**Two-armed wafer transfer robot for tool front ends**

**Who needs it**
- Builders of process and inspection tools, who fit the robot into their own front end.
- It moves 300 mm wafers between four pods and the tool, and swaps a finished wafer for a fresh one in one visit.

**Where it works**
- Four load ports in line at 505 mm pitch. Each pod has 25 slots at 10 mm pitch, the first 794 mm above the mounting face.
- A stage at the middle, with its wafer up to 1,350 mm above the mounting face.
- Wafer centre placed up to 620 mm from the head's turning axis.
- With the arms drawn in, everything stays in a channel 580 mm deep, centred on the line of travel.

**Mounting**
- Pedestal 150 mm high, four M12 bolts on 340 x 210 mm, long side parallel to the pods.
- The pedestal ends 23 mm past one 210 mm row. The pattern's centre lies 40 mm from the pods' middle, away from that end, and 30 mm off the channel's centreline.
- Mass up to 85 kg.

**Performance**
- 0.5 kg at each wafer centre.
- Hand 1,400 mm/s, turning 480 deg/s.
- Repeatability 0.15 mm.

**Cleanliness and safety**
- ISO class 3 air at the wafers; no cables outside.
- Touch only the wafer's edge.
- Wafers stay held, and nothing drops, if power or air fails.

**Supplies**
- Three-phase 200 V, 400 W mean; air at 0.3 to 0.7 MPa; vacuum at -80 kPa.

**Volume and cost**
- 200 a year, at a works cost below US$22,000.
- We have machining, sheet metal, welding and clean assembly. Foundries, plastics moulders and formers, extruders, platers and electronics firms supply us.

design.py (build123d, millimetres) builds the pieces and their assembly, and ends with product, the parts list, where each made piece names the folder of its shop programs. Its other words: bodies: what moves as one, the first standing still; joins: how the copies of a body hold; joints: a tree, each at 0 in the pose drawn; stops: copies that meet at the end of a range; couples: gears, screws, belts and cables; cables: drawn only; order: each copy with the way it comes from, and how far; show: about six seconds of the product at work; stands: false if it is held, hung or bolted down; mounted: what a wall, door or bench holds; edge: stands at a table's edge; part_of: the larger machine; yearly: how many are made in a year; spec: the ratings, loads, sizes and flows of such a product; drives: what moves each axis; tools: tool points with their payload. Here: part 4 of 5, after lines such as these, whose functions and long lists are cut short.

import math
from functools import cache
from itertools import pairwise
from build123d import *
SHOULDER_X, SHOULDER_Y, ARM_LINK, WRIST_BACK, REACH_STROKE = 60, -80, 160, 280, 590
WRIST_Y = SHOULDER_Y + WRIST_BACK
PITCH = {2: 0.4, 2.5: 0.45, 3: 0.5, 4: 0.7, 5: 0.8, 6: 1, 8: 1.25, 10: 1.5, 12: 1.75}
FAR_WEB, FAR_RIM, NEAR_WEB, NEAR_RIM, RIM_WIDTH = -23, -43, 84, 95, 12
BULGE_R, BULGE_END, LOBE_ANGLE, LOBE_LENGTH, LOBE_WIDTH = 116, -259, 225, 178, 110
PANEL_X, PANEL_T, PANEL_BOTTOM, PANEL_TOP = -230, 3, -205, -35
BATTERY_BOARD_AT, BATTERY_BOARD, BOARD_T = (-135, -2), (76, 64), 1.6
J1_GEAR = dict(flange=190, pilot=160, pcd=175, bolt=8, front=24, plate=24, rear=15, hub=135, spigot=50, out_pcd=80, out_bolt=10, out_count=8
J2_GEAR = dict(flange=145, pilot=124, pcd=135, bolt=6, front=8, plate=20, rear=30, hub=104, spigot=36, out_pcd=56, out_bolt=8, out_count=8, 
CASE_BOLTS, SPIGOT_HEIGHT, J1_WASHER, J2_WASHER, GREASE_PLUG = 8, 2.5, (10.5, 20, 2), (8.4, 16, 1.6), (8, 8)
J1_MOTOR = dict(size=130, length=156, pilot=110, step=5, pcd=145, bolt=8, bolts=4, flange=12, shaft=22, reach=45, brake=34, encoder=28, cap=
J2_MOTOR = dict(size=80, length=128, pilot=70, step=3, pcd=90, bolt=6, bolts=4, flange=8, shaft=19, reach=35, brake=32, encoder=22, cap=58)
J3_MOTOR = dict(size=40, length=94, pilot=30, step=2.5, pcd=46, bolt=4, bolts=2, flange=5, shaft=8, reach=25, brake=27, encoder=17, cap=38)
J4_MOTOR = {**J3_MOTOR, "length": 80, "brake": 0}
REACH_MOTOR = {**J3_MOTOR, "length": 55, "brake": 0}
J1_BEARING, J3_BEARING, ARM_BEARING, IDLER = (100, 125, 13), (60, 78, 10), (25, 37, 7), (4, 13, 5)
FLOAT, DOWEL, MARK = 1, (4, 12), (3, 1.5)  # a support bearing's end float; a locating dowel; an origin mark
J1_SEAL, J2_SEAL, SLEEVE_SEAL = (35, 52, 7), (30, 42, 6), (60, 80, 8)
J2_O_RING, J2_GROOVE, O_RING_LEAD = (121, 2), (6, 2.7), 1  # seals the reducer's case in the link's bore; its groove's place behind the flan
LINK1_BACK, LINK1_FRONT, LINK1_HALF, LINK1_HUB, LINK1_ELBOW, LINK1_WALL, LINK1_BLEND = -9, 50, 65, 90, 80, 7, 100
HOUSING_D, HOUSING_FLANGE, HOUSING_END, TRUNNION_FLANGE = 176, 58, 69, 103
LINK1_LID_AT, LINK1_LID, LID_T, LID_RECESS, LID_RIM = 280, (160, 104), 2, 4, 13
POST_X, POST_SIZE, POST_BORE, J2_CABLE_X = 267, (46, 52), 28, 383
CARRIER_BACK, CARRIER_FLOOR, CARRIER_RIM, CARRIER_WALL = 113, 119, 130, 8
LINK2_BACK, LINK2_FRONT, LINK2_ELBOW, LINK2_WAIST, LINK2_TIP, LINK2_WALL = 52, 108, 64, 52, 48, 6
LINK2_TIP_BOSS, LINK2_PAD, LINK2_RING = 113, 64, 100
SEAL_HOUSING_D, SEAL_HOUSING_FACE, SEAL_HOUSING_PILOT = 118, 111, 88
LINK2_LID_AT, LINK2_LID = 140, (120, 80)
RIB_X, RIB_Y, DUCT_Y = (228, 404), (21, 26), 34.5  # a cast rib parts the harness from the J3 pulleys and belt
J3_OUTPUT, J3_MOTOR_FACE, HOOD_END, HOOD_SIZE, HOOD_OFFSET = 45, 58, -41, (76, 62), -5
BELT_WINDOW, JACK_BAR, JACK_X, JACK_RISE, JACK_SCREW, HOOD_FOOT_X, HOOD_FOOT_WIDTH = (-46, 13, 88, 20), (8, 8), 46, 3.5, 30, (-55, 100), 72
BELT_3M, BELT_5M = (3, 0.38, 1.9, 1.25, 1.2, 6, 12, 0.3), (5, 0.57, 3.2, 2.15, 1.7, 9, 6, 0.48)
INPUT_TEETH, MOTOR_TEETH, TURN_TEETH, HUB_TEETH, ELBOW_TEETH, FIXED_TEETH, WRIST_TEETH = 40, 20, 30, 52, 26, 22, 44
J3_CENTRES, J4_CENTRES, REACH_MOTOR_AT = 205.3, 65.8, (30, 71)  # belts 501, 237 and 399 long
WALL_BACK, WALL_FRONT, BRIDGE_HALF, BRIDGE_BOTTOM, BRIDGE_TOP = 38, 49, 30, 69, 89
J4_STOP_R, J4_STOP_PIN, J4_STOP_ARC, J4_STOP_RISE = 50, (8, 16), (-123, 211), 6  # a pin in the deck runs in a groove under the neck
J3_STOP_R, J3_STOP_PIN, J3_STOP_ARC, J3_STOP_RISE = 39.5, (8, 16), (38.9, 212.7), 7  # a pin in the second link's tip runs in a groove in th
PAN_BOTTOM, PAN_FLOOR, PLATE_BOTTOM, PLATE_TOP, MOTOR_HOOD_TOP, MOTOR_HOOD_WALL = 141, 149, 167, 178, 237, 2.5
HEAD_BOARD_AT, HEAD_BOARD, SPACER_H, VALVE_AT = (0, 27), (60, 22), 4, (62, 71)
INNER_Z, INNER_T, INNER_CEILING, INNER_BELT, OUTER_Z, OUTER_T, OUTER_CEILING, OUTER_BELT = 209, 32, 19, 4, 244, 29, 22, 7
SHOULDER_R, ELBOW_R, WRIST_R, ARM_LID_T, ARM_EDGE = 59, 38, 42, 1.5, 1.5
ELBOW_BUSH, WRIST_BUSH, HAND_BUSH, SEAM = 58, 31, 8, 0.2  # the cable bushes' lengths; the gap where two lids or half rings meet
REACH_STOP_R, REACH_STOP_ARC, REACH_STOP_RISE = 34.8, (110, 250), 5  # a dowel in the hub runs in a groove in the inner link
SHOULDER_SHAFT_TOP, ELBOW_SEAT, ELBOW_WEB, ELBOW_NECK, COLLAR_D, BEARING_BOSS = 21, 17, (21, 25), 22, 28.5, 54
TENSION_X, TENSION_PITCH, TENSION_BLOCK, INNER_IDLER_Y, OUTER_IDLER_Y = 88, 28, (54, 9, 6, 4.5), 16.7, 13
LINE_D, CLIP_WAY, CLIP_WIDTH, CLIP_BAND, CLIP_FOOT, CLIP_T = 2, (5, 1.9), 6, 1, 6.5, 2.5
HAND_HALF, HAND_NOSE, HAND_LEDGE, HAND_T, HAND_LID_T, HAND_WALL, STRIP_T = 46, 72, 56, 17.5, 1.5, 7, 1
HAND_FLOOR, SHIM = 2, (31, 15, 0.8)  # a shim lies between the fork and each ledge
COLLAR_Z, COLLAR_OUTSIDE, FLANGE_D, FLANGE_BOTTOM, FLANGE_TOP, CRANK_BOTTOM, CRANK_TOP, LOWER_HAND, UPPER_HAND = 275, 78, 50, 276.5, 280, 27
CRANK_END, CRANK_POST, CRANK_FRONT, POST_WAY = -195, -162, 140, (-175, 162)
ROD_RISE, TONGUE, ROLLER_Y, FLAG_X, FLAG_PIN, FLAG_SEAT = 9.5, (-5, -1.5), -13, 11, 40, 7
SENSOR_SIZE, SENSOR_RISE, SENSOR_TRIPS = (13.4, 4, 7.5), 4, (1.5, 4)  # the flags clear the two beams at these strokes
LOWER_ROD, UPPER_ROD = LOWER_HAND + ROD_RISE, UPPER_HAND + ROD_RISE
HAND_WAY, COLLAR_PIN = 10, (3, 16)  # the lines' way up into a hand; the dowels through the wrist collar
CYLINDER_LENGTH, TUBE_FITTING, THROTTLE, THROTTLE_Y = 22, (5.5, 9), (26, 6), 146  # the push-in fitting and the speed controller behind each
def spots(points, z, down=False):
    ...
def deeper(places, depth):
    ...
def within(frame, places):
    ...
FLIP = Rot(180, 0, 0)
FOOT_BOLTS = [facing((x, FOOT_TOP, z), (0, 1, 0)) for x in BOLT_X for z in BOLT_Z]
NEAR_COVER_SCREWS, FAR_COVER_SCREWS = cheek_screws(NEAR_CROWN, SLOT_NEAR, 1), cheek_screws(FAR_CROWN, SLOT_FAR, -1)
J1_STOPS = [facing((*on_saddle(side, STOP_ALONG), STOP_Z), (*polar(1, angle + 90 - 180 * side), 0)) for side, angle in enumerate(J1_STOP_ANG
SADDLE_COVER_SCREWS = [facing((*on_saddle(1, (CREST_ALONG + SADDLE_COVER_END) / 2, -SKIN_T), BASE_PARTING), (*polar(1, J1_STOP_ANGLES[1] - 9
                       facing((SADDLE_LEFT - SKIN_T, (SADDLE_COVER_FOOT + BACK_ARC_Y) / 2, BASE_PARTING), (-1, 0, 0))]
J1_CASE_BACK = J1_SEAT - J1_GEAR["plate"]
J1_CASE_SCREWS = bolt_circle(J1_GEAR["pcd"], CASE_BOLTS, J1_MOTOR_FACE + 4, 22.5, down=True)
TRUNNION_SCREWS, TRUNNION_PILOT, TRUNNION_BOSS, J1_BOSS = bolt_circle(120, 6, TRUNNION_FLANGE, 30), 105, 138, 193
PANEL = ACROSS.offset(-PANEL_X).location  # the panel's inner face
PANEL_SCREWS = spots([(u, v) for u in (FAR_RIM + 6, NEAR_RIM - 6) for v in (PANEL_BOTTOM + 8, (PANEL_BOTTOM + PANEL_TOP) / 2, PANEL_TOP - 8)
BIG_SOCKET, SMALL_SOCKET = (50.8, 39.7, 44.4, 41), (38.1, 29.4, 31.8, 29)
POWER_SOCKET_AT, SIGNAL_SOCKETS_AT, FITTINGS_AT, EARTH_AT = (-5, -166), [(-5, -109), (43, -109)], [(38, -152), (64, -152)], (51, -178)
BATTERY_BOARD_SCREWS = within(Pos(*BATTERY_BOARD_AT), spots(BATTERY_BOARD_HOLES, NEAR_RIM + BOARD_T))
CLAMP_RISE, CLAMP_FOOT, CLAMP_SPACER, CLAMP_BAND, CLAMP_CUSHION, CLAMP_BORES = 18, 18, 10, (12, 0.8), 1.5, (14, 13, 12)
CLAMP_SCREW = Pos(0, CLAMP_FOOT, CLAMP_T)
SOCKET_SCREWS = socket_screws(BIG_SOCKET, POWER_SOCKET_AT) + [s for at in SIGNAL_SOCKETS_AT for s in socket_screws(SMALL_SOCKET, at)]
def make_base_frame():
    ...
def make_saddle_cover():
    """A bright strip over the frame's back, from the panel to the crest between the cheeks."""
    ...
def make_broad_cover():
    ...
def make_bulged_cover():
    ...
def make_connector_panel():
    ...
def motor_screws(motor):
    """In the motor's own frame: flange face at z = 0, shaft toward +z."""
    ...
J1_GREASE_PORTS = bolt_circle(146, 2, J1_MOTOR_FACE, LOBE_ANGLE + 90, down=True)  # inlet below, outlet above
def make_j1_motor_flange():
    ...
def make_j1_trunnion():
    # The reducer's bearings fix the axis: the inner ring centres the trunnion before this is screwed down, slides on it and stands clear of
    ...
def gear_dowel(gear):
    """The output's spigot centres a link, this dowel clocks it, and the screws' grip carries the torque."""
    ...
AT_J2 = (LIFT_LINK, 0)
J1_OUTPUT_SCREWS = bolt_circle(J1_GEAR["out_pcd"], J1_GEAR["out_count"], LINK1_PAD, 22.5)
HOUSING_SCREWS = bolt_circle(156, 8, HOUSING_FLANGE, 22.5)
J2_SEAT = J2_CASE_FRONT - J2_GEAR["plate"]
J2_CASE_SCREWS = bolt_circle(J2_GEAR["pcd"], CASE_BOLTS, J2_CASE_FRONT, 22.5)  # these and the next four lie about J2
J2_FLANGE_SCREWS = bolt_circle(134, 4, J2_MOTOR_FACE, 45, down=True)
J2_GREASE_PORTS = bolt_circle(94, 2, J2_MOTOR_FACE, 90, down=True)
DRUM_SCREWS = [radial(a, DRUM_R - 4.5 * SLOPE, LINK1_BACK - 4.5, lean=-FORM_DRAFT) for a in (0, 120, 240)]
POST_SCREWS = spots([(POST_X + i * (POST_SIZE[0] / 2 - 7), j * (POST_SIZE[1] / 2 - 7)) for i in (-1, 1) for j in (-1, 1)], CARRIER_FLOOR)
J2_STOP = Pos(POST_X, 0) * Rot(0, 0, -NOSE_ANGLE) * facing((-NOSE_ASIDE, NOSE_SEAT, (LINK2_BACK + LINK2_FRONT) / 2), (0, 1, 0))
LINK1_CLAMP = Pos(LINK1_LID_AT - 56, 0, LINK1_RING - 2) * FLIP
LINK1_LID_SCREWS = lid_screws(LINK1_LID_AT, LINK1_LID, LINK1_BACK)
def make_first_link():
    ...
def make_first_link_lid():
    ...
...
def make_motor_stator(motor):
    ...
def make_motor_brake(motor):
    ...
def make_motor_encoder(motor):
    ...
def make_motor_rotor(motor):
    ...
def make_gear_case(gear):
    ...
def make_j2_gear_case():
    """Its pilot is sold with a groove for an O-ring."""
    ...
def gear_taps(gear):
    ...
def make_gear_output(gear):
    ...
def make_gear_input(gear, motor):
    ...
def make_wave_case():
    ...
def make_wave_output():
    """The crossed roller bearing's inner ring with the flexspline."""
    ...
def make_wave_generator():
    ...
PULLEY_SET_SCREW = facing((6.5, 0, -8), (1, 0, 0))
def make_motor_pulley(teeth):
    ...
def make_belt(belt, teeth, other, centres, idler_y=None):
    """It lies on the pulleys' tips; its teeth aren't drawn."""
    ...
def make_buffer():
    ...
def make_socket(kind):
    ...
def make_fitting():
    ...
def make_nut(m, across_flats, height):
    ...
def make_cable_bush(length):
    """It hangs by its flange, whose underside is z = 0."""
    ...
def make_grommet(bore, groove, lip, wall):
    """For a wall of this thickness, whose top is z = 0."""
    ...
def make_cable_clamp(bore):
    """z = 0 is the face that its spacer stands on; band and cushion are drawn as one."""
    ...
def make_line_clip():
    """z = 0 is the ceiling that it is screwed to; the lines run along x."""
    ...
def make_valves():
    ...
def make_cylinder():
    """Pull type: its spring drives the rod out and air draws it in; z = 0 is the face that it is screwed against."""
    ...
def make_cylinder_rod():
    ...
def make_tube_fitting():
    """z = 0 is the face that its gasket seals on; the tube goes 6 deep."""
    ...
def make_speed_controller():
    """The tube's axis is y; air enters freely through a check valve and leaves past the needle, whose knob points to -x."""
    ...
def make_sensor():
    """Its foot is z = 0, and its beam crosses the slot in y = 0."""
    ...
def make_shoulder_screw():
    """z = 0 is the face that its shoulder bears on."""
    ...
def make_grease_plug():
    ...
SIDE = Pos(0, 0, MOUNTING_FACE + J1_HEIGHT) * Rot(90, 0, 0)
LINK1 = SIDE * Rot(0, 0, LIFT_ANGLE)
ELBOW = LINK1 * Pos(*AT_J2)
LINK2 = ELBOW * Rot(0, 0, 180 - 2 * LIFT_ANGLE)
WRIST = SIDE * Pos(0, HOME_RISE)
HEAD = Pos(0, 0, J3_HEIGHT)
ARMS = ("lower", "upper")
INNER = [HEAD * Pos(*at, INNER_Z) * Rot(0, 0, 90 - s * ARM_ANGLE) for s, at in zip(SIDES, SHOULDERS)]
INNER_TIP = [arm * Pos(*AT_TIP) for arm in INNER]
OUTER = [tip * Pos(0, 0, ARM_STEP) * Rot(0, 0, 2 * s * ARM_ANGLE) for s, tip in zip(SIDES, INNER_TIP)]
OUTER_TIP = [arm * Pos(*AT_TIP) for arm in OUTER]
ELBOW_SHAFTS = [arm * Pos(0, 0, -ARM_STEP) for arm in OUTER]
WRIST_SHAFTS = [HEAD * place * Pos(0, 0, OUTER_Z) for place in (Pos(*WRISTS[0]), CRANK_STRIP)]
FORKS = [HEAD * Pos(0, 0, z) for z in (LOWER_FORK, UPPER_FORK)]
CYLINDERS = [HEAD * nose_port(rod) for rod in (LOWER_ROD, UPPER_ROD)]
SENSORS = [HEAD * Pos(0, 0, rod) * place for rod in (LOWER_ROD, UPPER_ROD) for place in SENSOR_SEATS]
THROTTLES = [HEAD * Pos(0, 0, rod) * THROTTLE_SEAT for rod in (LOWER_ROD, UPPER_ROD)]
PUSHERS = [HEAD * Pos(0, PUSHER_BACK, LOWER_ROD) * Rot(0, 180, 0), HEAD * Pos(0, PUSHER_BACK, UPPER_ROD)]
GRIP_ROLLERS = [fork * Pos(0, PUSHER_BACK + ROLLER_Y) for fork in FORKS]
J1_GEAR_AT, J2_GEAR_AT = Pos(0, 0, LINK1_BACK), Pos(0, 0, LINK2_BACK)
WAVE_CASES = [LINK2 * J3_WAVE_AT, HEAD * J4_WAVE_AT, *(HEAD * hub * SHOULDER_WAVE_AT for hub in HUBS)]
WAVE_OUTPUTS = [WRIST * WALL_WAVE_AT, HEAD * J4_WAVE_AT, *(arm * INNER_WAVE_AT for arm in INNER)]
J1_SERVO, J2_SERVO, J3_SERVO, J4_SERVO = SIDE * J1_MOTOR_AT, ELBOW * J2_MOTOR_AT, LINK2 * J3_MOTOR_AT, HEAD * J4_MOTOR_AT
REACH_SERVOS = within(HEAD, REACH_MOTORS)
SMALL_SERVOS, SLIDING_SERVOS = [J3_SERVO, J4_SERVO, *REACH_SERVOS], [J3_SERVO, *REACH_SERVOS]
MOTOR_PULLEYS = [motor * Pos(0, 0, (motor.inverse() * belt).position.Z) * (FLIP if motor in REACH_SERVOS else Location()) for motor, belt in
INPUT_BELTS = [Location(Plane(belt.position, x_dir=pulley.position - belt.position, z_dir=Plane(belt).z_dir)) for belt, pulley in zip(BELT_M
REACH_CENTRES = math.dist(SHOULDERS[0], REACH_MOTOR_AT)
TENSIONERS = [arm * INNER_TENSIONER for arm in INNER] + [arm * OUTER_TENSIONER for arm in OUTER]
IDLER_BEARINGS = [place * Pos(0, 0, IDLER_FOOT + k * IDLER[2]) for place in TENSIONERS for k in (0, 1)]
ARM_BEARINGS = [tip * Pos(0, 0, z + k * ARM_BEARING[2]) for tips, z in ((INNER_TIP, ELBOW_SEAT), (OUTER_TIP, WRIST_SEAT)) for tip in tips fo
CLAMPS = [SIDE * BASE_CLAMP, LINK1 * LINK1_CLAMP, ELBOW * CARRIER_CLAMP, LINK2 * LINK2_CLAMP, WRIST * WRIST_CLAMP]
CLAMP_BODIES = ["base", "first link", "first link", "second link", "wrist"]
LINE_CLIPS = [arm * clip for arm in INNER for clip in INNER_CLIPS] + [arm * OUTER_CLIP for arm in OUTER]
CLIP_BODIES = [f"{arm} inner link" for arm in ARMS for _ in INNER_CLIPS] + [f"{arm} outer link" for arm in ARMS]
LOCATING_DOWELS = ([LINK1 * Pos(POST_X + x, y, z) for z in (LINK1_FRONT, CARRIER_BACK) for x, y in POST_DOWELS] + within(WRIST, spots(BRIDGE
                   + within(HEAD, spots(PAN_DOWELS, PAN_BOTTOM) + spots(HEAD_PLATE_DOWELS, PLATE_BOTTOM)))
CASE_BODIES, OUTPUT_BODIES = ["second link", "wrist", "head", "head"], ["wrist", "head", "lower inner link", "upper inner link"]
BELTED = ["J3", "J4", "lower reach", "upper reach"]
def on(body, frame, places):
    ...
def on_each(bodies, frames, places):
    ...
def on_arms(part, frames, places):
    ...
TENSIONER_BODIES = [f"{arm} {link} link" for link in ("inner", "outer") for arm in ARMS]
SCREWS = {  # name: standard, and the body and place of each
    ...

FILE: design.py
    "J1 case screw": ("ISO4762 M8x70", on("base", SIDE, J1_CASE_SCREWS)),
    "J1 motor screw": ("ISO4762 M8x22", on("base", J1_SERVO, motor_screws(J1_MOTOR))),
    "Trunnion screw": ("ISO4762 M6x20", on("base", SIDE, TRUNNION_SCREWS)),
    "Panel screw": ("ISO7380 M4x10", on("base", SIDE * PANEL, PANEL_SCREWS)),
    "Socket screw": ("ISO4762 M3x6", on("base", SIDE * PANEL, SOCKET_SCREWS)),
    "Earth screw": ("ISO4762 M4x10", on("base", SIDE * PANEL, spots([EARTH_AT], PANEL_T + 0.8))),
    "Battery board screw": ("ISO4762 M3x8", on("base", SIDE, BATTERY_BOARD_SCREWS)),
    "Base cover screw": ("ISO7380 M4x10", on("base", SIDE, NEAR_COVER_SCREWS + FAR_COVER_SCREWS)),
    "Saddle cover screw": ("ISO7380 M3x6", on("base", SIDE, SADDLE_COVER_SCREWS)),
    "Clamp screw": ("ISO4762 M4x18", on_each(CLAMP_BODIES, CLAMPS, [CLAMP_SCREW])),
    "J1 output screw": ("ISO4762 M10x35", on("first link", LINK1, deeper(J1_OUTPUT_SCREWS, -J1_WASHER[2]))),
    "Housing screw": ("ISO4762 M6x20", on("first link", LINK1, HOUSING_SCREWS)),
    "J2 case screw": ("ISO4762 M6x35", on("first link", ELBOW, J2_CASE_SCREWS)),
    "J2 flange screw": ("ISO4762 M5x20", on("first link", ELBOW, J2_FLANGE_SCREWS)),
    "J2 motor screw": ("ISO4762 M6x18", on("first link", J2_SERVO, motor_screws(J2_MOTOR))),
    "Drum screw": ("ISO7380 M3x8", on("first link", ELBOW, DRUM_SCREWS)),
    "Post screw": ("ISO4762 M5x80", on("first link", LINK1, POST_SCREWS)),
    "Sleeve screw": ("ISO4762 M3x10", on("first link", ELBOW, SLEEVE_SCREWS)),
    "Side cover screw": ("ISO7380 M3x10", on("first link", ELBOW, SIDE_SCREWS)),
    "Link lid screw": ("ISO7380 M3x8", on("first link", LINK1, LINK1_LID_SCREWS) + on("second link", LINK2, LINK2_LID_SCREWS)),
    "J2 output screw": ("ISO4762 M8x30", on("second link", LINK2, deeper(J2_OUTPUT_SCREWS, -J2_WASHER[2]))),
    "Seal housing screw": ("ISO10642 M3x8", on("second link", LINK2, SEAL_HOUSING_SCREWS)),
    "Motor cover screw": ("ISO7380 M3x8", on("second link", LINK2 * Pos(HOOD_X, 0), HOOD_SCREWS)),
    "Motor plate screw": ("ISO4762 M3x12", on("second link", LINK2 * J3_PLATE_AT, deeper(MOTOR_PLATE_SCREWS, -0.5))),
    "Jack bar screw": ("ISO7380 M3x14", on("second link", LINK2 * J3_PLATE_AT, JACK_BAR_SCREWS)),
    "Jack screw": (f"ISO4026 M4x{JACK_SCREW}", on("second link", LINK2 * J3_PLATE_AT, [JACK])),
    "Reducer screw": ("ISO4762 M3x14", on_each(CASE_BODIES, WAVE_CASES, WAVE_CASE_SCREWS)),
    "J4 motor screw": ("ISO4762 M4x10", on("wrist", J4_SERVO, motor_screws(J4_MOTOR))),
    "Belt motor screw": ("ISO4762 M3x10", on_each(["second link", "head", "head"], SLIDING_SERVOS, deeper(motor_screws(J3_MOTOR), -0.5))),
    "Input set screw": ("ISO4026 M3x4", on_each([f"{j} input" for j in BELTED], WAVE_CASES, [INPUT_SET_SCREW])),
    "Motor set screw": ("ISO4026 M3x3", on_each([f"{j} rotor" for j in BELTED], MOTOR_PULLEYS, [PULLEY_SET_SCREW])),
    "Output screw": ("ISO4762 M4x14", on_each(OUTPUT_BODIES[:2], WAVE_OUTPUTS, output_screws(J3_OUTPUT - WALL_BACK))),
    "Deck screw": ("ISO4762 M4x20", on("wrist", HEAD, DECK_SCREWS)),
    "Bracket screw": ("ISO4762 M4x40", on("wrist", HEAD, BRACKET_SCREWS)),
    "Wrist floor screw": ("ISO10642 M4x12", on("wrist", HEAD, WRIST_FLOOR_SCREWS)),
    "Wrist cover screw": ("ISO7380 M3x6", on("wrist", HEAD, SKIN_SCREWS)),
    "Bridge bolt": ("ISO4762 M5x70", on("wrist", WRIST, BRIDGE_BOLTS)),
    "Bridge lid screw": ("ISO4762 M3x8", on("wrist", WRIST, BRIDGE_LID_SCREWS)),
    "Outer plate screw": ("ISO4762 M4x16", on("wrist", WRIST, PLATE_SCREW)),
    "Cap screw": ("ISO4762 M4x12", on("wrist", WRIST, CAP_SCREWS)),
    "Cap face screw": ("ISO4762 M3x16", on("wrist", WRIST, CAP_FACE_SCREWS)),
    "Pan screw": ("ISO4762 M5x12", on("head", HEAD, PAN_SCREWS)),
    "Head plate screw": ("ISO4762 M4x14", on("head", HEAD, HEAD_PLATE_SCREWS)),
    "Hub screw": ("ISO4762 M4x10", on_each(["head"] * 2, within(HEAD, HUBS), HUB_SCREWS)),
    "Motor hood screw": ("ISO4762 M3x35", on("head", HEAD, MOTOR_HOOD_SCREWS)),
    "Junction board screw": ("ISO4762 M3x12", on("head", HEAD, HEAD_BOARD_SCREWS)),
    "Valve screw": ("ISO4762 M3x30", on("head", HEAD, VALVE_SCREWS)),
    "Shoulder screw": ("ISO4762 M4x40", on_arms("inner link", INNER, SHOULDER_SCREWS)),
    "Shoulder cap screw": ("ISO10642 M2.5x6", on_arms("inner link", INNER, SHOULDER_CAP_SCREWS)),
    "Ring screw": ("ISO4762 M3x30", on_arms("inner link", INNER, RING_SCREWS)),
    "Cup screw": ("ISO7380 M2.5x12", on_arms("inner link", INNER_TIP, CUP_SCREWS)),
    "Fixed pulley screw": ("ISO4762 M3x8", on_arms("inner link", INNER_TIP, FIXED_PULLEY_SCREWS)),
    "Arm lid screw": ("ISO7380 M2.5x6", on_arms("inner link", INNER, INNER_LID_SCREWS) + on_arms("outer link", OUTER, ELBOW_LID_SCREWS + OUTER_LID_SCREWS)),
    "Idler screw": ("ISO7380 M4x14", on_each(TENSIONER_BODIES, TENSIONERS, spots([(0, 0)], IDLER_FOOT, True))),
    "Tensioner screw": ("ISO4762 M3x8", on_each(TENSIONER_BODIES, TENSIONERS, TENSION_CLAMP)),
    "Line clip screw": ("ISO7380 M2.5x6", on_each(CLIP_BODIES, LINE_CLIPS, CLIP_SCREW)),
    "Long tension set screw": ("ISO4026 M4x20", on_arms("inner link", TENSIONERS[:2], tension_screws(20))),
    "Tension set screw": ("ISO4026 M4x16", on_arms("outer link", TENSIONERS[2:], tension_screws(16))),
    "Elbow pulley screw": ("ISO4762 M3x16", on_arms("outer link", ELBOW_SHAFTS, ELBOW_PULLEY_SCREWS)),
    "Elbow screw": ("ISO4762 M3x10", on_arms("outer link", OUTER, ELBOW_TOP_SCREWS)),
    "Elbow cap screw": ("ISO10642 M2x6", on_arms("outer link", OUTER, ELBOW_CAP_SCREWS)),
    "Retainer screw": ("ISO10642 M2.5x8", on_arms("outer link", OUTER_TIP, RETAINER_SCREWS)),
    "Wrist pulley screw": ("ISO4762 M3x10", on_arms("hand", WRIST_SHAFTS, WRIST_PULLEY_SCREWS)),
    "Collar screw": ("ISO4762 M3x25", on("lower hand", WRIST_SHAFTS[0], spots(HAND_SCREWS, COLLAR_HEADS - OUTER_Z))),
    "Crank screw": ("ISO4762 M3x6", on("upper hand", WRIST_SHAFTS[1], spots(HAND_SCREWS, CRANK_HEADS - OUTER_Z))),
    "Strip screw": ("ISO7380 M2.5x6", on("upper hand", HEAD * CRANK_STRIP, STRIP_SCREWS)),
    "Post bolt": ("ISO4762 M4x40", on("upper hand", HEAD, POST_BOLTS)),
    "Hand lid screw": ("ISO10642 M2x6", on("lower hand", HEAD, LOWER_LID_SCREWS) + on("upper hand", HEAD, UPPER_LID_SCREWS)),
    "Fork screw": ("ISO7380 M3x8", on_arms("hand", FORKS, FORK_SCREWS)),
    "Speed controller screw": ("ISO4762 M2x10", on_arms("hand", THROTTLES, THROTTLE_SCREWS)),
    "Pad screw": ("ISO10642 M2x5", on_arms("hand", FORKS, PAD_SCREWS)),
    "Sensor screw": ("ISO4762 M2x5", on_each([f"{arm} hand" for arm in ARMS for _ in SENSOR_SEATS], SENSORS, SENSOR_SCREWS)),
}


def screws(name):
    return [place * make_screw(SCREWS[name][0]) for _, place in SCREWS[name][1]]


if __name__ == "__main__":
    assembly = Compound(children=[
        SIDE * make_base_frame(),  # Base frame-1
        SIDE * make_broad_cover(),  # Broad cover-1
        SIDE * make_bulged_cover(),  # Bulged cover-1
        SIDE * make_saddle_cover(),  # Saddle cover-1
        SIDE * PANEL * make_connector_panel(),  # Connector panel-1
        SIDE * PANEL * Pos(*POWER_SOCKET_AT) * make_socket(BIG_SOCKET),  # Power socket-1
        SIDE * PANEL * Pos(*SIGNAL_SOCKETS_AT[0]) * make_socket(SMALL_SOCKET),  # Signal socket-1
        SIDE * PANEL * Pos(*SIGNAL_SOCKETS_AT[1]) * Rot(0, 0, 180) * make_socket(SMALL_SOCKET),  # Grip socket-1
        *[SIDE * PANEL * Pos(*at) * make_fitting() for at in FITTINGS_AT],  # Air fitting
        *[SIDE * PANEL * Pos(*at, -6) * make_nut(12, 18, 6) for at in FITTINGS_AT],  # Fitting nut
        SIDE * PANEL * Pos(*EARTH_AT, -3.2) * make_nut(4, 7, 3.2),  # Earth nut-1
        SIDE * PANEL * Pos(*EARTH_AT, PANEL_T) * make_ring(4.3, 9, 0.8),  # Earth washer-1
        *[SIDE * place * make_ring(13, 24, 2.5) for place in FOOT_BOLTS],  # Foot washer
        *[place * make_buffer() for place in within(SIDE, J1_STOPS) + [LINK1 * J2_STOP]],  # Stop buffer
        SIDE * Pos(*BATTERY_BOARD_AT, NEAR_RIM) * make_battery_board(),  # Battery board-1
        *[place * make_cable_clamp(CLAMP_BORES[0]) for place in CLAMPS[:2]],  # Cable clamp
        *[place * make_cable_clamp(CLAMP_BORES[1]) for place in CLAMPS[2:4]],  # Elbow cable clamp
        CLAMPS[4] * make_cable_clamp(CLAMP_BORES[2]),  # Wrist cable clamp-1
        *[place * Pos(0, CLAMP_FOOT) * make_ring(4.3, 8, CLAMP_SPACER) for place in CLAMPS],  # Clamp spacer
        HEAD * Pos(0, 0, PAN_FLOOR) * make_grommet(*HEAD_GROMMET, PAN_FLOOR - PAN_BOTTOM + 2),  # Head grommet-1
        *[motor * place * make_ring(3.2, 7, 0.5) for motor in SLIDING_SERVOS for place in motor_screws(J3_MOTOR)],  # Belt motor washer
        SIDE * J1_GEAR_AT * make_gear_case(J1_GEAR),  # J1 reducer case-1
        LINK1 * J1_GEAR_AT * make_gear_output(J1_GEAR),  # J1 reducer output-1
        SIDE * J1_GEAR_AT * Rot(0, 0, LOBE_ANGLE) * make_gear_input(J1_GEAR, J1_MOTOR),  # J1 input gear-1
        SIDE * make_j1_motor_flange(),  # J1 motor flange-1
        *[place * make_grease_plug() for place in within(SIDE, J1_GREASE_PORTS) + within(ELBOW, J2_GREASE_PORTS)],  # Grease plug
        *[LINK1 * place * make_ring(*J1_WASHER) for place in J1_OUTPUT_SCREWS],  # J1 output washer
        LINK1 * Pos(*gear_dowel(J1_GEAR), LINK1_BACK - J1_GEAR["dowel"][1] / 2) * make_dowel(J1_GEAR["dowel"]),  # J1 dowel-1
        *[LINK2 * place * make_ring(*J2_WASHER) for place in J2_OUTPUT_SCREWS],  # J2 output washer
        LINK2 * Pos(*gear_dowel(J2_GEAR), LINK2_BACK - J2_GEAR["dowel"][1] / 2) * make_dowel(J2_GEAR["dowel"]),  # J2 dowel-1
        *[place * make_dowel(DOWEL) for place in deeper(LOCATING_DOWELS, DOWEL[1] / 2)],  # Locating dowel
        SIDE * Pos(0, 0, J1_CASE_BACK - J1_GEAR["rear"] - 1 - J1_SEAL[2]) * make_seal(J1_SEAL),  # J1 oil seal-1
        J1_SERVO * make_motor_stator(J1_MOTOR),  # J1 stator-1
        J1_SERVO * make_motor_rotor(J1_MOTOR),  # J1 rotor-1
        J1_SERVO * make_motor_brake(J1_MOTOR),  # J1 brake-1
        J1_SERVO * make_motor_encoder(J1_MOTOR),  # J1 encoder-1
        SIDE * make_j1_trunnion(),  # J1 trunnion-1
        SIDE * Pos(0, 0, HOUSING_END - J1_BEARING[2]) * make_support_ring(J1_BEARING, False),  # J1 bearing inner ring-1
        LINK1 * Pos(0, 0, HOUSING_END - J1_BEARING[2]) * make_support_ring(J1_BEARING, True),  # J1 bearing outer ring-1
        LINK1 * make_j1_bearing_housing(),  # J1 bearing housing-1
        LINK1 * make_first_link(),  # First link-1
        LINK1 * Pos(LINK1_LID_AT, 0, LINK1_BACK + LID_RECESS - LID_T) * make_first_link_lid(),  # First link lid-1
        ELBOW * J2_GEAR_AT * make_j2_gear_case(),  # J2 reducer case-1
        ELBOW * Pos(0, 0, J2_SEAT - J2_GROOVE[0]) * make_o_ring(*J2_O_RING),  # J2 O-ring-1
        LINK2 * J2_GEAR_AT * make_gear_output(J2_GEAR),  # J2 reducer output-1
        ELBOW * J2_GEAR_AT * Rot(0, 0, 180) * make_gear_input(J2_GEAR, J2_MOTOR),  # J2 input gear-1
        ELBOW * make_j2_motor_flange(),  # J2 motor flange-1
        ELBOW * Pos(0, 0, LINK1_BACK + 2.5 - J2_SEAL[2]) * make_seal(J2_SEAL),  # J2 oil seal-1
        J2_SERVO * make_motor_stator(J2_MOTOR),  # J2 stator-1
        J2_SERVO * make_motor_rotor(J2_MOTOR),  # J2 rotor-1
        J2_SERVO * make_motor_brake(J2_MOTOR),  # J2 brake-1
        J2_SERVO * make_motor_encoder(J2_MOTOR),  # J2 encoder-1
        ELBOW * make_drum_cover(),  # Drum cover-1
        LINK1 * Pos(POST_X, 0) * make_cable_post(),  # Cable post-1
        ELBOW * make_side_carrier(),  # Side carrier-1
        ELBOW * make_elbow_sleeve(),  # Elbow sleeve-1
        ELBOW * make_side_cover(),  # Side cover-1
        LINK2 * make_second_link(),  # Second link-1
        LINK2 * Pos(LINK2_LID_AT, 0, LINK2_BACK + LID_RECESS - LID_T) * make_second_link_lid(),  # Second link lid-1
        LINK2 * make_seal_housing(),  # Seal housing-1
        LINK2 * Pos(0, 0, SEAL_HOUSING_FACE) * FLIP * make_seal(SLEEVE_SEAL),  # Sleeve seal-1
        LINK2 * Pos(HOOD_X, 0) * make_j3_motor_cover(),  # J3 motor cover-1
        LINK2 * J3_PLATE_AT * make_j3_motor_plate(),  # J3 motor plate-1
        LINK2 * J3_PLATE_AT * make_jack_bar(),  # Jack bar-1
        LINK2 * J3_STOP[0] * Pos(0, 0, J3_STOP_RISE - J3_STOP_PIN[1]) * make_dowel(J3_STOP_PIN),  # J3 stop pin-1
        *[LINK2 * J3_PLATE_AT * place * make_ring(3.2, 7, 0.5) for place in MOTOR_PLATE_SCREWS],  # Motor plate washer
        J3_SERVO * make_motor_stator(J3_MOTOR),  # J3 stator-1
        J3_SERVO * make_motor_rotor(J3_MOTOR),  # J3 rotor-1
        J3_SERVO * make_motor_brake(J3_MOTOR),  # J3 brake-1
        J3_SERVO * make_motor_encoder(J3_MOTOR),  # J3 encoder-1
        J4_SERVO * make_motor_stator(J4_MOTOR),  # J4 stator-1
        J4_SERVO * make_motor_rotor(J4_MOTOR),  # J4 rotor-1
        J4_SERVO * make_motor_encoder(J4_MOTOR),  # J4 encoder-1
        *[place * make_motor_stator(REACH_MOTOR) for place in REACH_SERVOS],  # Reach stator
        *[place * make_motor_rotor(REACH_MOTOR) for place in REACH_SERVOS],  # Reach rotor
        *[place * make_motor_encoder(REACH_MOTOR) for place in REACH_SERVOS],  # Reach encoder
        WAVE_CASES[0] * make_wave_case(),  # J3 circular spline-1
        WAVE_OUTPUTS[0] * make_wave_output(),  # J3 flexspline-1
        WAVE_CASES[0] * make_wave_generator(),  # J3 wave generator-1
        *[place * make_wave_case() for place in WAVE_CASES[1:]],  # Circular spline
        *[place * make_wave_output() for place in WAVE_OUTPUTS[1:]],  # Flexspline
        *[place * make_wave_generator() for place in WAVE_CASES[1:]],  # Wave generator
        *[place * make_input_pulley() for place in WAVE_CASES],  # Input pulley
        *[place * make_cable_tube() for place in WAVE_OUTPUTS],  # Cable tube
        *[place * Pos(*OUTPUT_PIN, -PIN_LENGTH / 2) * make_ring(0, PIN_D, PIN_LENGTH, 0.3) for place in WAVE_OUTPUTS],  # Output pin
        *[MOTOR_PULLEYS[k] * make_motor_pulley(MOTOR_TEETH) for k in (0, 2, 3)],  # Motor pulley

        MOTOR_PULLEYS[1] * make_motor_pulley(TURN_TEETH),  # J4 motor pulley-1
        INPUT_BELTS[0] * make_belt(BELT_3M, INPUT_TEETH, MOTOR_TEETH, J3_CENTRES),  # J3 belt-1
        INPUT_BELTS[1] * make_belt(BELT_3M, INPUT_TEETH, TURN_TEETH, J4_CENTRES),  # J4 belt-1
        *[place * make_belt(BELT_3M, INPUT_TEETH, MOTOR_TEETH, REACH_CENTRES) for place in INPUT_BELTS[2:]],  # Reach belt
        WRIST * Pos(0, 0, LINK2_TIP_BOSS - J3_BEARING[2]) * make_support_ring(J3_BEARING, False),  # J3 bearing inner ring-1
        LINK2 * Pos(*AT_J3, LINK2_TIP_BOSS - J3_BEARING[2]) * make_support_ring(J3_BEARING, True),  # J3 bearing outer ring-1
        WRIST * make_wrist_wall(),  # Wrist wall-1
        HEAD * make_wrist_deck(),  # Wrist deck-1
        HEAD * make_wrist_floor(),  # Wrist floor-1
        HEAD * make_wrist_cover(),  # Wrist cover-1
        HEAD * make_j4_motor_bracket(),  # J4 motor bracket-1
        WRIST * make_bridge(),  # Bridge-1
        WRIST * make_bridge_lid(),  # Bridge lid-1
        WRIST * make_outer_plate(),  # Outer plate-1
        WRIST * make_j3_cap(),  # J3 cap-1
        WRIST * Pos(0, 0, CAP_GROOVE) * make_o_ring(71.5, 1.5),  # Cap O-ring-1
        WRIST * make_j3_trunnion(),  # J3 trunnion-1
        HEAD * J4_STOP[0] * Pos(0, 0, J4_STOP_RISE - J4_STOP_PIN[1]) * make_dowel(J4_STOP_PIN),  # J4 stop pin-1
        HEAD * make_neck(),  # Neck-1
        HEAD * make_head_pan(),  # Head pan-1
        HEAD * make_head_plate(),  # Head plate-1
        HEAD * make_motor_hood(),  # Motor hood-1
        HEAD * Pos(*HEAD_BOARD_AT, PLATE_TOP + SPACER_H) * make_junction_board(),  # Junction board-1
        *[HEAD * place * make_ring(3.2, 6, SPACER_H) for place in deeper(HEAD_BOARD_SCREWS, SPACER_H + BOARD_T)],  # Board spacer
        HEAD * Pos(*VALVE_AT, PLATE_TOP) * make_valves(),  # Grip valves-1
        *[HEAD * hub * make_shoulder_hub() for hub in HUBS],  # Shoulder hub
        *[HEAD * hub * REACH_STOP[0] * Pos(0, 0, REACH_STOP_RISE - DOWEL[1]) * make_dowel(DOWEL) for hub in HUBS],  # Reach stop pin
        *[arm * make_shoulder_shaft() for arm in INNER],  # Shoulder shaft
        *[arm * make_inner_link() for arm in INNER],  # Inner link
        *[arm * make_shoulder_lid() for arm in INNER],  # Shoulder lid
        *[arm * make_inner_lid() for arm in INNER],  # Inner lid
        *[arm * half * make_shoulder_ring() for arm in INNER for half in RING_HALVES],  # Shoulder ring
        *[arm * make_shoulder_cap() for arm in INNER],  # Shoulder cap
        *[arm * Pos(0, 0, INNER_BELT + BELT_5M[5] / 2) * make_belt(BELT_5M, HUB_TEETH, ELBOW_TEETH, ARM_LINK, INNER_IDLER_Y) for arm in INNER],  # Inner belt
        *[tip * make_elbow_cup() for tip in INNER_TIP],  # Elbow cup
        *[tip * make_fixed_pulley() for tip in INNER_TIP],  # Fixed pulley
        *[place * make_elbow_shaft() for place in ELBOW_SHAFTS],  # Elbow shaft
        *[arm * place * make_dowel((PIN_D, PIN_LENGTH)) for arm in OUTER for place in spots(ELBOW_PINS, ELBOW_WEB[0] - PIN_LENGTH / 2)],  # Elbow pin
        *[place * make_elbow_pulley() for place in ELBOW_SHAFTS],  # Elbow pulley
        *[place * Pos(0, 0, ELBOW_WEB[1]) * make_cable_bush(ELBOW_BUSH) for place in OUTER],  # Elbow cable bush
        *[place * Pos(0, 0, FLANGE_TOP - OUTER_Z) * make_cable_bush(WRIST_BUSH) for place in WRIST_SHAFTS],  # Wrist cable bush
        *[HEAD * Pos(*way, foot + HAND_FLOOR) * make_cable_bush(HAND_BUSH) for way, foot in ((WRISTS[0], LOWER_HAND), (POST_WAY, UPPER_HAND))],  # Hand cable bush
        *[place * make_line_clip() for place in LINE_CLIPS],  # Line clip
        *[place * make_inner_ring(ARM_BEARING) for place in ARM_BEARINGS],  # Arm bearing inner ring
        *[place * make_outer_ring(ARM_BEARING) for place in ARM_BEARINGS],  # Arm bearing outer ring
        *[arm * make_outer_link() for arm in OUTER],  # Outer link
        *[arm * make_elbow_lid() for arm in OUTER],  # Elbow lid
        *[arm * make_outer_lid() for arm in OUTER],  # Outer lid
        *[arm * make_elbow_cap() for arm in OUTER],  # Elbow cap
        *[arm * Pos(0, 0, OUTER_BELT + BELT_5M[5] / 2) * make_belt(BELT_5M, FIXED_TEETH, WRIST_TEETH, ARM_LINK, OUTER_IDLER_Y) for arm in OUTER],  # Outer belt
        *[place * make_tensioner_block() for place in TENSIONERS],  # Tensioner block
        *[place * make_idler_roller() for place in IDLER_BEARINGS[::2]],  # Idler roller
        *[place * make_inner_ring(IDLER) for place in IDLER_BEARINGS],  # Idler bearing inner ring
        *[place * make_outer_ring(IDLER) for place in IDLER_BEARINGS],  # Idler bearing outer ring
        *[tip * make_bearing_retainer() for tip in OUTER_TIP],  # Bearing retainer
        *[place * make_wrist_shaft() for place in WRIST_SHAFTS],  # Wrist shaft
        *[place * make_wrist_pulley() for place in WRIST_SHAFTS],  # Wrist pulley
        HEAD * Pos(*WRISTS[0]) * make_wrist_collar(),  # Wrist collar-1
        HEAD * make_lower_hand_base(),  # Lower hand base-1
        HEAD * make_lower_hand_lid(),  # Lower hand lid-1
        HEAD * make_crank(),  # Crank-1
        HEAD * CRANK_STRIP * make_crank_strip(),  # Crank strip-1
        HEAD * make_crank_post(),  # Crank post-1
        HEAD * make_upper_hand_base(),  # Upper hand base-1
        HEAD * make_upper_hand_lid(),  # Upper hand lid-1
        *[WRIST_SHAFTS[0] * place * make_dowel(COLLAR_PIN) for place in spots(HAND_PINS, FLANGE_BOTTOM + 0.5 - OUTER_Z)],  # Collar pin
        *[WRIST_SHAFTS[1] * place * make_dowel((PIN_D, PIN_LENGTH)) for place in spots(HAND_PINS, FLANGE_BOTTOM + 0.5 - OUTER_Z)],  # Crank pin
        *[HEAD * place * make_dowel(POST_PIN) for place in spots(CRANK_DOWELS, (CRANK_TOP + UPPER_HAND - POST_PIN[1]) / 2)],  # Post pin
        *[place * make_fork() for place in FORKS],  # Fork
        *[fork * place * make_fork_shim() for fork in FORKS for place in SHIMS],  # Fork shim
        *[fork * place * make_dowel((PIN_D, PIN_LENGTH)) for fork in FORKS for place in deeper(FORK_PINS, PIN_LENGTH)],  # Fork pin
        *[fork * place * make_wafer_pad() for fork in FORKS for place in PADS],  # Wafer pad
        *[place * make_cylinder() for place in CYLINDERS],  # Grip cylinder
        *[place * make_cylinder_rod() for place in CYLINDERS],  # Grip rod
        *[place * Pos(0, 0, -CYLINDER_LENGTH) * FLIP * make_tube_fitting() for place in CYLINDERS],  # Tube fitting
        *[place * make_speed_controller() for place in THROTTLES],  # Speed controller
        *[place * make_pusher() for place in PUSHERS],  # Pusher
        *[place * Pos(s * FLAG_X, -FLAG_SEAT) * Rot(-90, 0, 0) * make_dowel((PIN_D, FLAG_PIN)) for place in PUSHERS for s in SIDES],  # Flag pin
        *[place * make_grip_roller() for place in GRIP_ROLLERS],  # Grip roller
        *[place * make_shoulder_screw() for place in GRIP_ROLLERS],  # Roller screw
        *[place * make_sensor() for place in SENSORS],  # Grip sensor
        *screws("Foot bolt"),  # Foot bolt
        *screws("J1 case screw"),  # J1 case screw
        *screws("J1 motor screw"),  # J1 motor screw
        *screws("Trunnion screw"),  # Trunnion screw
        *screws("Panel screw"),  # Panel screw
        *screws("Socket screw"),  # Socket screw
        *screws("Earth screw"),  # Earth screw
        *screws("Battery board screw"),  # Battery board screw
        *screws("Base cover screw"),  # Base cover screw
        *screws("Saddle cover screw"),  # Saddle cover screw
        *screws("Clamp screw"),  # Clamp screw
        *screws("J1 output screw"),  # J1 output screw
        *screws("Housing screw"),  # Housing screw
        *screws("J2 case screw"),  # J2 case screw
        *screws("J2 flange screw"),  # J2 flange screw
        *screws("J2 motor screw"),  # J2 motor screw
        *screws("Drum screw"),  # Drum screw
        *screws("Post screw"),  # Post screw
        *screws("Sleeve screw"),  # Sleeve screw
        *screws("Side cover screw"),  # Side cover screw
        *screws("Link lid screw"),  # Link lid screw
        *screws("J2 output screw"),  # J2 output screw
        *screws("Seal housing screw"),  # Seal housing screw
        *screws("Motor cover screw"),  # Motor cover screw
        *screws("Motor plate screw"),  # Motor plate screw
        *screws("Jack bar screw"),  # Jack bar screw
        *screws("Jack screw"),  # Jack screw
        *screws("Reducer screw"),  # Reducer screw
        *screws("J4 motor screw"),  # J4 motor screw
        *screws("Belt motor screw"),  # Belt motor screw
        *screws("Input set screw"),  # Input set screw
        *screws("Motor set screw"),  # Motor set screw
        *screws("Output screw"),  # Output screw
        *screws("Deck screw"),  # Deck screw
        *screws("Bracket screw"),  # Bracket screw
        *screws("Wrist floor screw"),  # Wrist floor screw
        *screws("Wrist cover screw"),  # Wrist cover screw
        *screws("Bridge bolt"),  # Bridge bolt
        *screws("Bridge lid screw"),  # Bridge lid screw
        *screws("Outer plate screw"),  # Outer plate screw
        *screws("Cap screw"),  # Cap screw
        *screws("Cap face screw"),  # Cap face screw
        *screws("Pan screw"),  # Pan screw
        *screws("Head plate screw"),  # Head plate screw
        *screws("Hub screw"),  # Hub screw
        *screws("Motor hood screw"),  # Motor hood screw
        *screws("Junction board screw"),  # Junction board screw
        *screws("Valve screw"),  # Valve screw
        *screws("Shoulder screw"),  # Shoulder screw
        *screws("Shoulder cap screw"),  # Shoulder cap screw
        *screws("Ring screw"),  # Ring screw
        *screws("Cup screw"),  # Cup screw
        *screws("Fixed pulley screw"),  # Fixed pulley screw
        *screws("Arm lid screw"),  # Arm lid screw
        *screws("Idler screw"),  # Idler screw
        *screws("Tensioner screw"),  # Tensioner screw
        *screws("Line clip screw"),  # Line clip screw
        *screws("Long tension set screw"),  # Long tension set screw
        *screws("Tension set screw"),  # Tension set screw
        *screws("Elbow pulley screw"),  # Elbow pulley screw
        *screws("Elbow screw"),  # Elbow screw
        *screws("Elbow cap screw"),  # Elbow cap screw
        *screws("Retainer screw"),  # Retainer screw
        *screws("Wrist pulley screw"),  # Wrist pulley screw
        *screws("Collar screw"),  # Collar screw
        *screws("Crank screw"),  # Crank screw
        *screws("Strip screw"),  # Strip screw
        *screws("Post bolt"),  # Post bolt
        *screws("Hand lid screw"),  # Hand lid screw
        *screws("Fork screw"),  # Fork screw
        *screws("Speed controller screw"),  # Speed controller screw
        *screws("Pad screw"),  # Pad screw
        *screws("Sensor screw"),  # Sensor screw
    ])


# ================================================================ harness
def bent(way, radius):
    """The points and directions of a cable along corners (body, point), each rounded."""
    points = [p for _, p in way]
    legs = [(b - a).normalized() for a, b in pairwise(points)]
    wants = [0, *(radius * math.tan(math.radians(u.get_angle(v)) / 2) for u, v in pairwise(legs)), 0]
    shares = [min(1, (b - a).length / (m + n + 1e-6)) for (a, m), (b, n) in pairwise(zip(points, wants))]
    through = [(way[0][0], points[0], legs[0])]
    for k, (u, v) in enumerate(pairwise(legs), 1):
        body, back = way[k][0], wants[k] * min(shares[k - 1], shares[k])
        stations = [(points[k] - u * back, u), (points[k] + v * back, v)]
        if u.get_angle(v) > 50:
            half = math.radians(u.get_angle(v)) / 2
            stations.insert(1, (points[k] + (v - u).normalized() * back * math.tan(half / 2), (u + v).normalized()))
        through += [(body, p, d) for p, d in stations if (p - through[-1][1]).length > 1]
    through = [t for t in through if (t[1] - points[-1]).length > 1] + [(way[-1][0], points[-1], legs[-1])]
    return [[body, [round(c, 1) for c in p], [round(c, 3) for c in d]] for body, p, d in through]


def along(body, frame, *points):
    return [(body, (frame * Pos(*p)).position) for p in points]


def lane(places):
    """One line's way along the trunk, from its place in the bundle at each clamp that it passes."""
    points = [p for _, p in TRUNK]
    legs = [(b - a).normalized() for a, b in pairwise(points)]
    start = Plane((0, 0, 0), z_dir=legs[0])
    axes, out = [start.x_dir, start.y_dir], []
    for k, ((body, point), u, v) in enumerate(zip(TRUNK, legs[:1] + legs, legs + legs[-1:])):
        mitre, (a, b) = (u + v).normalized(), places[min(sum(k >= first for first in BUNDLE_THINS), len(places) - 1)]
        across = axes[0] * a + axes[1] * b
        out.append((body, point + across - u * (across.dot(mitre) / u.dot(mitre))))
        axes = [axis - mitre * (2 * axis.dot(mitre)) for axis in axes]
    return out


HARNESS_Z, CARRIER_Z = NEAR_RIM + CLAMP_RISE, CARRIER_FLOOR + CLAMP_RISE
LINK1_Z, LINK2_Z = LINK1_CLAMP.position.Z - CLAMP_RISE, LINK2_CLAMP.position.Z - CLAMP_RISE
# In the wrist the harness is clamped, with J4 in the middle of its travel, and then hangs in a loop: 0.47 m take J4's 166 degrees each way.
WRIST_Y_RUN = CLAMP_RISE - WALL_BACK
WRIST_LOOP = [(0, WRIST_Y_RUN, 0), (51, WRIST_Y_RUN, 0), (51, 30, 42), (-46, 30, 42), (-46, -24, 10), (-46, 0, -34), (0, 0, -34), (0, 0, 50)]
TRUNK = (along("base", SIDE, (-150, -150, 70), (-150, -150, HARNESS_Z), (-85, -85, HARNESS_Z), (0, 0, HARNESS_Z))  # 0 to 3
         + along("first link", LINK1, (0, 0, 27), (90, 0, 27), (170, 0, LINK1_Z), (240, 0, LINK1_Z), (POST_X, 0, LINK1_Z), (POST_X, 0, CARRIER_Z), (*AT_J2, CARRIER_Z))  # 4 to 10
         + along("second link", LINK2, (0, 0, 84), (60, 0, 84), (110, 0, LINK2_Z), (160, 0, LINK2_Z), (RIB_X[0] - 14, DUCT_Y, 86), (RIB_X[1] + 10, DUCT_Y, 90), (*AT_J3, 96))  # 11 to 17
         + along("wrist", HEAD, *WRIST_LOOP) + along("head", HEAD, (0, 0, PLATE_TOP - 5)))  # 18 to 26
# The lines lie packed: thirteen make 14.7 across, eleven 13.3 after J2's have left, nine 12.3 after J3's and seven 11 after J4's.
BUNDLE_THINS = (9, 16, 21)  # the trunk's corners from which each smaller bundle runs
LANES = {
    "air": [(-5.3, -0.6), (-4.4, -1.5), (-3.1, -2.8), (-2.3, -2.7)], "suction": [(-4.3, 3.2), (-4, 2.5), (-4, 1.1), (-3.3, 1.2)], "grips": [(-1.6, -1), (-0.7, -1.2), (0.2, -0.9), (0.3, 0.1)],
    "lower power": [(2, -0.9), (2.4, 0.4), (4.4, 0.6), (3.7, -0.9)], "lower encoder": [(-0.9, 2.1), (-0.4, 2.1), (0.2, 2.4), (-0.2, 3.3)],
    "upper power": [(4.4, -3.5), (1.4, -4.7), (0.3, -4.4), (1.4, -3.5)], "upper encoder": [(2.1, 2.4), (1.5, 4.9), (3, 3.6), (2.8, 2.9)],
    "J4 power": [(5.6, -0.2), (4.2, -2.6), (3.4, -2.8)], "J4 encoder": [(-1.7, 5.6), (-1.5, 4.9), (-2.2, 4.1)],
    "J3 power": [(-3.8, -4.1), (-2.1, -4.4)], "J3 encoder": [(5, 3), (4, 3.3)], "J2 power": [(0.4, -4.8)], "J2 encoder": [(1.3, 5.7)],
}
PANEL_BACK = PANEL_X + 12
BATTERY_OUTLETS = [(x, y) for y in (-22, -11) for x in (-17, 0, 17)]  # J1 to J6
BATTERY_INLET = (0, 0.5)
JUNCTION_PLUGS = {"harness": (0, -5), "lower valve": (24, 5), "upper valve": (24, -5), "lower sensor": (5.5, 6.5), "upper sensor": (-5.5, 6.5)}


def from_panel(at, dz, dy):
    """From the back of a socket through the base's tunnel."""
    z, y = at[0] + dz, at[1] + dy
    return along("base", SIDE, (PANEL_BACK, y, z), (-150 + dz, y, z))


def from_battery_board(k, to_y):
    x, y = (a + b for a, b in zip(BATTERY_BOARD_AT, BATTERY_OUTLETS[k]))
    top = NEAR_RIM + 28 + 5 * (k // 3)
    return along("base", SIDE, (x, y, NEAR_RIM + BOARD_T), (x, y, top), (x, to_y, top))


def into(body, servo, socket, reach, *before):
    """Into a motor's socket from the side."""
    return along(body, servo, *before, socket + Vector(reach, 0, 0), socket)


def junction(name, rise):
    x, y = (a + b for a, b in zip(HEAD_BOARD_AT, JUNCTION_PLUGS[name]))
    return along("head", HEAD, (x, y, PLATE_TOP + SPACER_H + BOARD_T), (x, y, PLATE_TOP + rise))


def cable(d, finish, way):
    return {"d": d, "finish": finish, "through": bent(way, 3.6 * d + 1)}


def clipped(clips, offset):
    """The ends of a line's straight run along a ceiling, through these clips."""
    return [tuple((clip * Pos(s * (CLIP_WIDTH + 1), offset, -LINE_D / 2)).position) for s, clip in ((-1, clips[0]), (1, clips[-1]))]


def arm_lines(k, offset, end):
    """From the window in the head plate through an arm's three hollow shafts into its hand."""
    arm, s, (x, y), rod = ARMS[k], SIDES[k], SHOULDERS[k], (LOWER_ROD, UPPER_ROD)[k]
    window, groove, on_lid = (s * 8.5, 3 * offset / abs(offset) - 2), FLANGE_TOP + 4.5, ARM_LID_T + LINE_D / 2
    way = along("head", HEAD, (*window, PLATE_TOP + 22), (*window, PAN_FLOOR + 4), (0.6 * x, 0.6 * y + offset, PAN_FLOOR + 4), (0.85 * x, 0.85 * y + offset, PAN_FLOOR + 9.5), (x, y + offset, PAN_FLOOR + 9.5))
    way += along(f"{arm} inner link", INNER[k], (0, offset, 17), (27, offset, 17), *clipped(INNER_CLIPS, offset), (132, offset, 9), (137, offset, -9.5), (ARM_LINK, offset, -9.5))
    way += along(f"{arm} outer link", OUTER[k], (0, offset, 29), (15, offset, 29), (24, offset, 19.5), *clipped([OUTER_CLIP], offset), (114, offset + 13, on_lid), (ARM_LINK + 1.5, offset, on_lid))
    if k:
        hand = [(WRISTS[k][0], WRIST_Y + offset, groove), (POST_WAY[0], POST_WAY[1] + offset, groove), (POST_WAY[0], POST_WAY[1] + offset, rod), (-145, POST_WAY[1] + offset, rod), (-100, 182 + offset, rod), (end[0], 182 + offset, rod)]
    else:
        hand = [(WRISTS[k][0], WRIST_Y + offset, rod), (end[0], WRIST_Y + offset, rod)]
    return way + along(f"{arm} hand", HEAD, *hand, (end[0], end[1] + 15, rod + end[2]), (*end[:2], rod + end[2]))


def harness():
    power, signal, air = "black rubber", "grey plastic", "blue plastic"
    (p1, e1), (p2, e2), (p3, e3), (p4, e4), (p5, e5) = map(motor_sockets, (J1_MOTOR, J2_MOTOR, J3_MOTOR, J4_MOTOR, REACH_MOTOR))
    ways = {name: lane(places) for name, places in LANES.items()}
    inlet_port, outlet_port = ((0, THROTTLE_Y + s * (THROTTLE[0] / 2 - 6), 0) for s in SIDES)
    fitting, leads = (0, HAND_NOSE + CYLINDER_LENGTH + TUBE_FITTING[1] - 6, 0), [tuple((place * Pos(0, SENSOR_SIZE[1] / 2 + SENSOR_TAB[0], -1)).position) for place in SENSOR_SEATS]
    inlet, valve = [a + b for a, b in zip(BATTERY_BOARD_AT, BATTERY_INLET)], (*VALVE_AT, PLATE_TOP)
    lines = [
        cable(8, power, along("base", SIDE, (PANEL_BACK, -172, -5), (-172, -168, -5), (-165, -155, -72), (-105, -105, -72)) + into("base", J1_SERVO, p1, 62)),
        cable(4, signal, from_battery_board(0, -60) + along("base", SIDE, (-170, -105, 122), (-170, -120, -66), (-100, -120, -66)) + into("base", J1_SERVO, e1, 85, (e1.X + 95, 18, -60))),
        cable(7, signal, along("base", SIDE, (PANEL_BACK, -109, -5), (-190, -109, -5), (-190, -90, 128), (inlet[0] - 25, inlet[1] + 2, 142), (*inlet, 142), (*inlet, NEAR_RIM + BOARD_T))),
        cable(2.5, "green plastic", along("base", SIDE, (PANEL_X + 3, EARTH_AT[1], EARTH_AT[0]), (-205, EARTH_AT[1], EARTH_AT[0]), (-205, -170, 20), (-205, -170, -5), (PANEL_BACK, -178, -5))),
        cable(5, power, from_panel(POWER_SOCKET_AT, 12, 0) + ways["J2 power"][:8] + along("first link", LINK1, (J2_CABLE_X, 3, 20), (J2_CABLE_X, 3, -25)) + into("first link", J2_SERVO, p2, 30, (92, -3, -50))),
        cable(3, signal, from_battery_board(1, -85) + ways["J2 encoder"][2:8] + along("first link", LINK1, (J2_CABLE_X, -3, 12), (J2_CABLE_X, -3, -25)) + into("first link", J2_SERVO, e2, 14, (92, 10, -55), (58, 10, -92))),
        cable(3.5, power, from_panel(POWER_SOCKET_AT, -10, 4) + ways["J3 power"][:15] + along("second link", LINK2, (J3_CABLE_X, 2.2, 80), (J3_CABLE_X, 2.2, 50)) + along("second link", J3_SERVO, (33, -12, -25), (30, -12, p3.Z - 4), p3)),
        cable(3, signal, from_battery_board(2, -85) + ways["J3 encoder"][2:15] + along("second link", LINK2, (J3_CABLE_X, -2.2, 76), (J3_CABLE_X, -2.2, 50)) + along("second link", J3_SERVO, (32, 11, -25), (30, 11, e3.Z + 8), e3)),
        cable(3.5, power, from_panel(POWER_SOCKET_AT, 5, 10) + ways["J4 power"][:20] + into("wrist", J4_SERVO, p4, 20, p4 + Vector(20, 48, 0))),
        cable(3, signal, from_battery_board(3, -85) + ways["J4 encoder"][2:20] + into("wrist", J4_SERVO, e4, 20, e4 + Vector(20, 48, 0))),
        cable(3.5, signal, from_panel(SIGNAL_SOCKETS_AT[1], 0, 0) + ways["grips"] + along("head", HEAD, (0, 0, PLATE_TOP + 28)) + junction("harness", 28)[::-1]),
        cable(4, air, from_panel(FITTINGS_AT[0], 0, 0) + ways["air"] + along("head", HEAD, (0, 0, PLATE_TOP + 50), (valve[0] - 14, 28, PLATE_TOP + 40), (valve[0], 42, PLATE_TOP + 8), (valve[0], valve[1] - 17, PLATE_TOP + 6))),
        cable(4, "white plastic", from_panel(FITTINGS_AT[1], 0, 0) + ways["suction"]),
    ]
    for k, s in enumerate(SIDES):
        lines += [
            cable(3.5, power, from_panel(POWER_SOCKET_AT, -4 * s, -3 - 7 * k) + ways[f"{ARMS[k]} power"] + along("head", HEAD, (3 * s, 0, PLATE_TOP - p5.Z)) + into("head", REACH_SERVOS[k], p5, 16)),
            cable(3, signal, from_battery_board(4 + k, -85) + ways[f"{ARMS[k]} encoder"][2:] + along("head", HEAD, (4 * s, -4, PLATE_TOP - e5.Z)) + into("head", REACH_SERVOS[k], e5, 16)),
            cable(2, power, junction(f"{ARMS[k]} valve", 30) + along("head", HEAD, (valve[0] - 4.6 * s, 48, PLATE_TOP + 30), (valve[0] - 4.6 * s, valve[1] - 8, PLATE_TOP + 30))),
            cable(LINE_D, air, along("head", HEAD, (valve[0] - 4 - 2 * s, valve[1] - 17, PLATE_TOP + 16), (valve[0] - 4 - 2 * s, 46, PLATE_TOP + 16), (28, 12 + 2 * s, PLATE_TOP + 22)) + arm_lines(k, 1.2, inlet_port)),
            cable(2, air, along(f"{ARMS[k]} hand", HEAD * Pos(0, 0, (LOWER_ROD, UPPER_ROD)[k]), outlet_port, fitting)),
            cable(LINE_D, signal, junction(f"{ARMS[k]} sensor", 22) + arm_lines(k, -1.5, leads[0])),
            cable(2, signal, along(f"{ARMS[k]} hand", HEAD * Pos(0, 0, (LOWER_ROD, UPPER_ROD)[k]), leads[1], (-FLAG_X, FLAG_END + 22, leads[1][2]), (FLAG_X, FLAG_END + 22, leads[0][2]), leads[0])),
        ]
    return lines


# ================================================================ product
def n(name, *numbers):
    return [f"{name}-{k}" for k in numbers or (1,)]


def one(*names, k=1):
    return [f"{name}-{k}" for name in names]


def made(name, material, finish, **more):
    return {name: {"folder": name.lower().replace(" ", "_"), "material": material, "finish": finish, **more}}


def bought(name, what, finish=None, material=None, grams=None, **more):
    return {name: {k: v for k, v in dict(bought=what, finish=finish, material=material, grams=grams, **more).items() if v}}


def threads(places, m, depth, male=False, pitch=None):
    return [{"male": male, "d": m, "pitch": pitch or PITCH[m], "from": list(p.position), "to": list(q.position)} for p, q in zip(places, deeper(places, depth))]


def servo(name, what, stator, rotor, encoder, brake=0):
    return (bought(f"{name} stator", what, "black paint", "steel", stator) | bought(f"{name} rotor", what, "steel", "steel", rotor) | bought(f"{name} encoder", what, "dark grey plastic", "PA6", encoder)
            | (bought(f"{name} brake", what, "grey paint", "steel", brake) if brake else {}))


def cycloid(name, gear, what, case, output, pinion):
    return (bought(f"{name} reducer case", what, "blackened steel", "steel", case) | bought(f"{name} input gear", what, "steel", "steel", pinion)
            | bought(f"{name} reducer output", what, "steel", "steel", output, threads=threads(gear_taps(gear), gear["out_bolt"], 23)))


def strain_wave(ratio, case, output, generator):
    what = f"hollow strain wave reducer size 17, {ratio}:1, with crossed roller bearing"
    return (bought(case, what, "blackened steel", "steel", 340) | bought(generator, what, "steel", "steel", 90)
            | bought(output, what, "steel", "steel", 130, threads=threads(output_screws(0), 4, 9)))


def bearing(name, what, inner=None, outer=None):
    look = ("steel", "bearing steel 100Cr6") if inner else (None, None)
    return bought(f"{name} bearing inner ring", what, *look, inner) | bought(f"{name} bearing outer ring", what, *look, outer)


ALLOY, STRONG_ALLOY, SHEET_ALLOY, CAST_ALLOY, STAINLESS, STAINLESS_BAR = "aluminium 6061-T6", "aluminium 7075-T6", "aluminium 5052-H32", "aluminium A356", "stainless steel 304", "stainless steel 303"
GRIP = "pin air cylinder 8 x 5, single acting pull type, spring extended with 5 N, M12x1, M3 port"
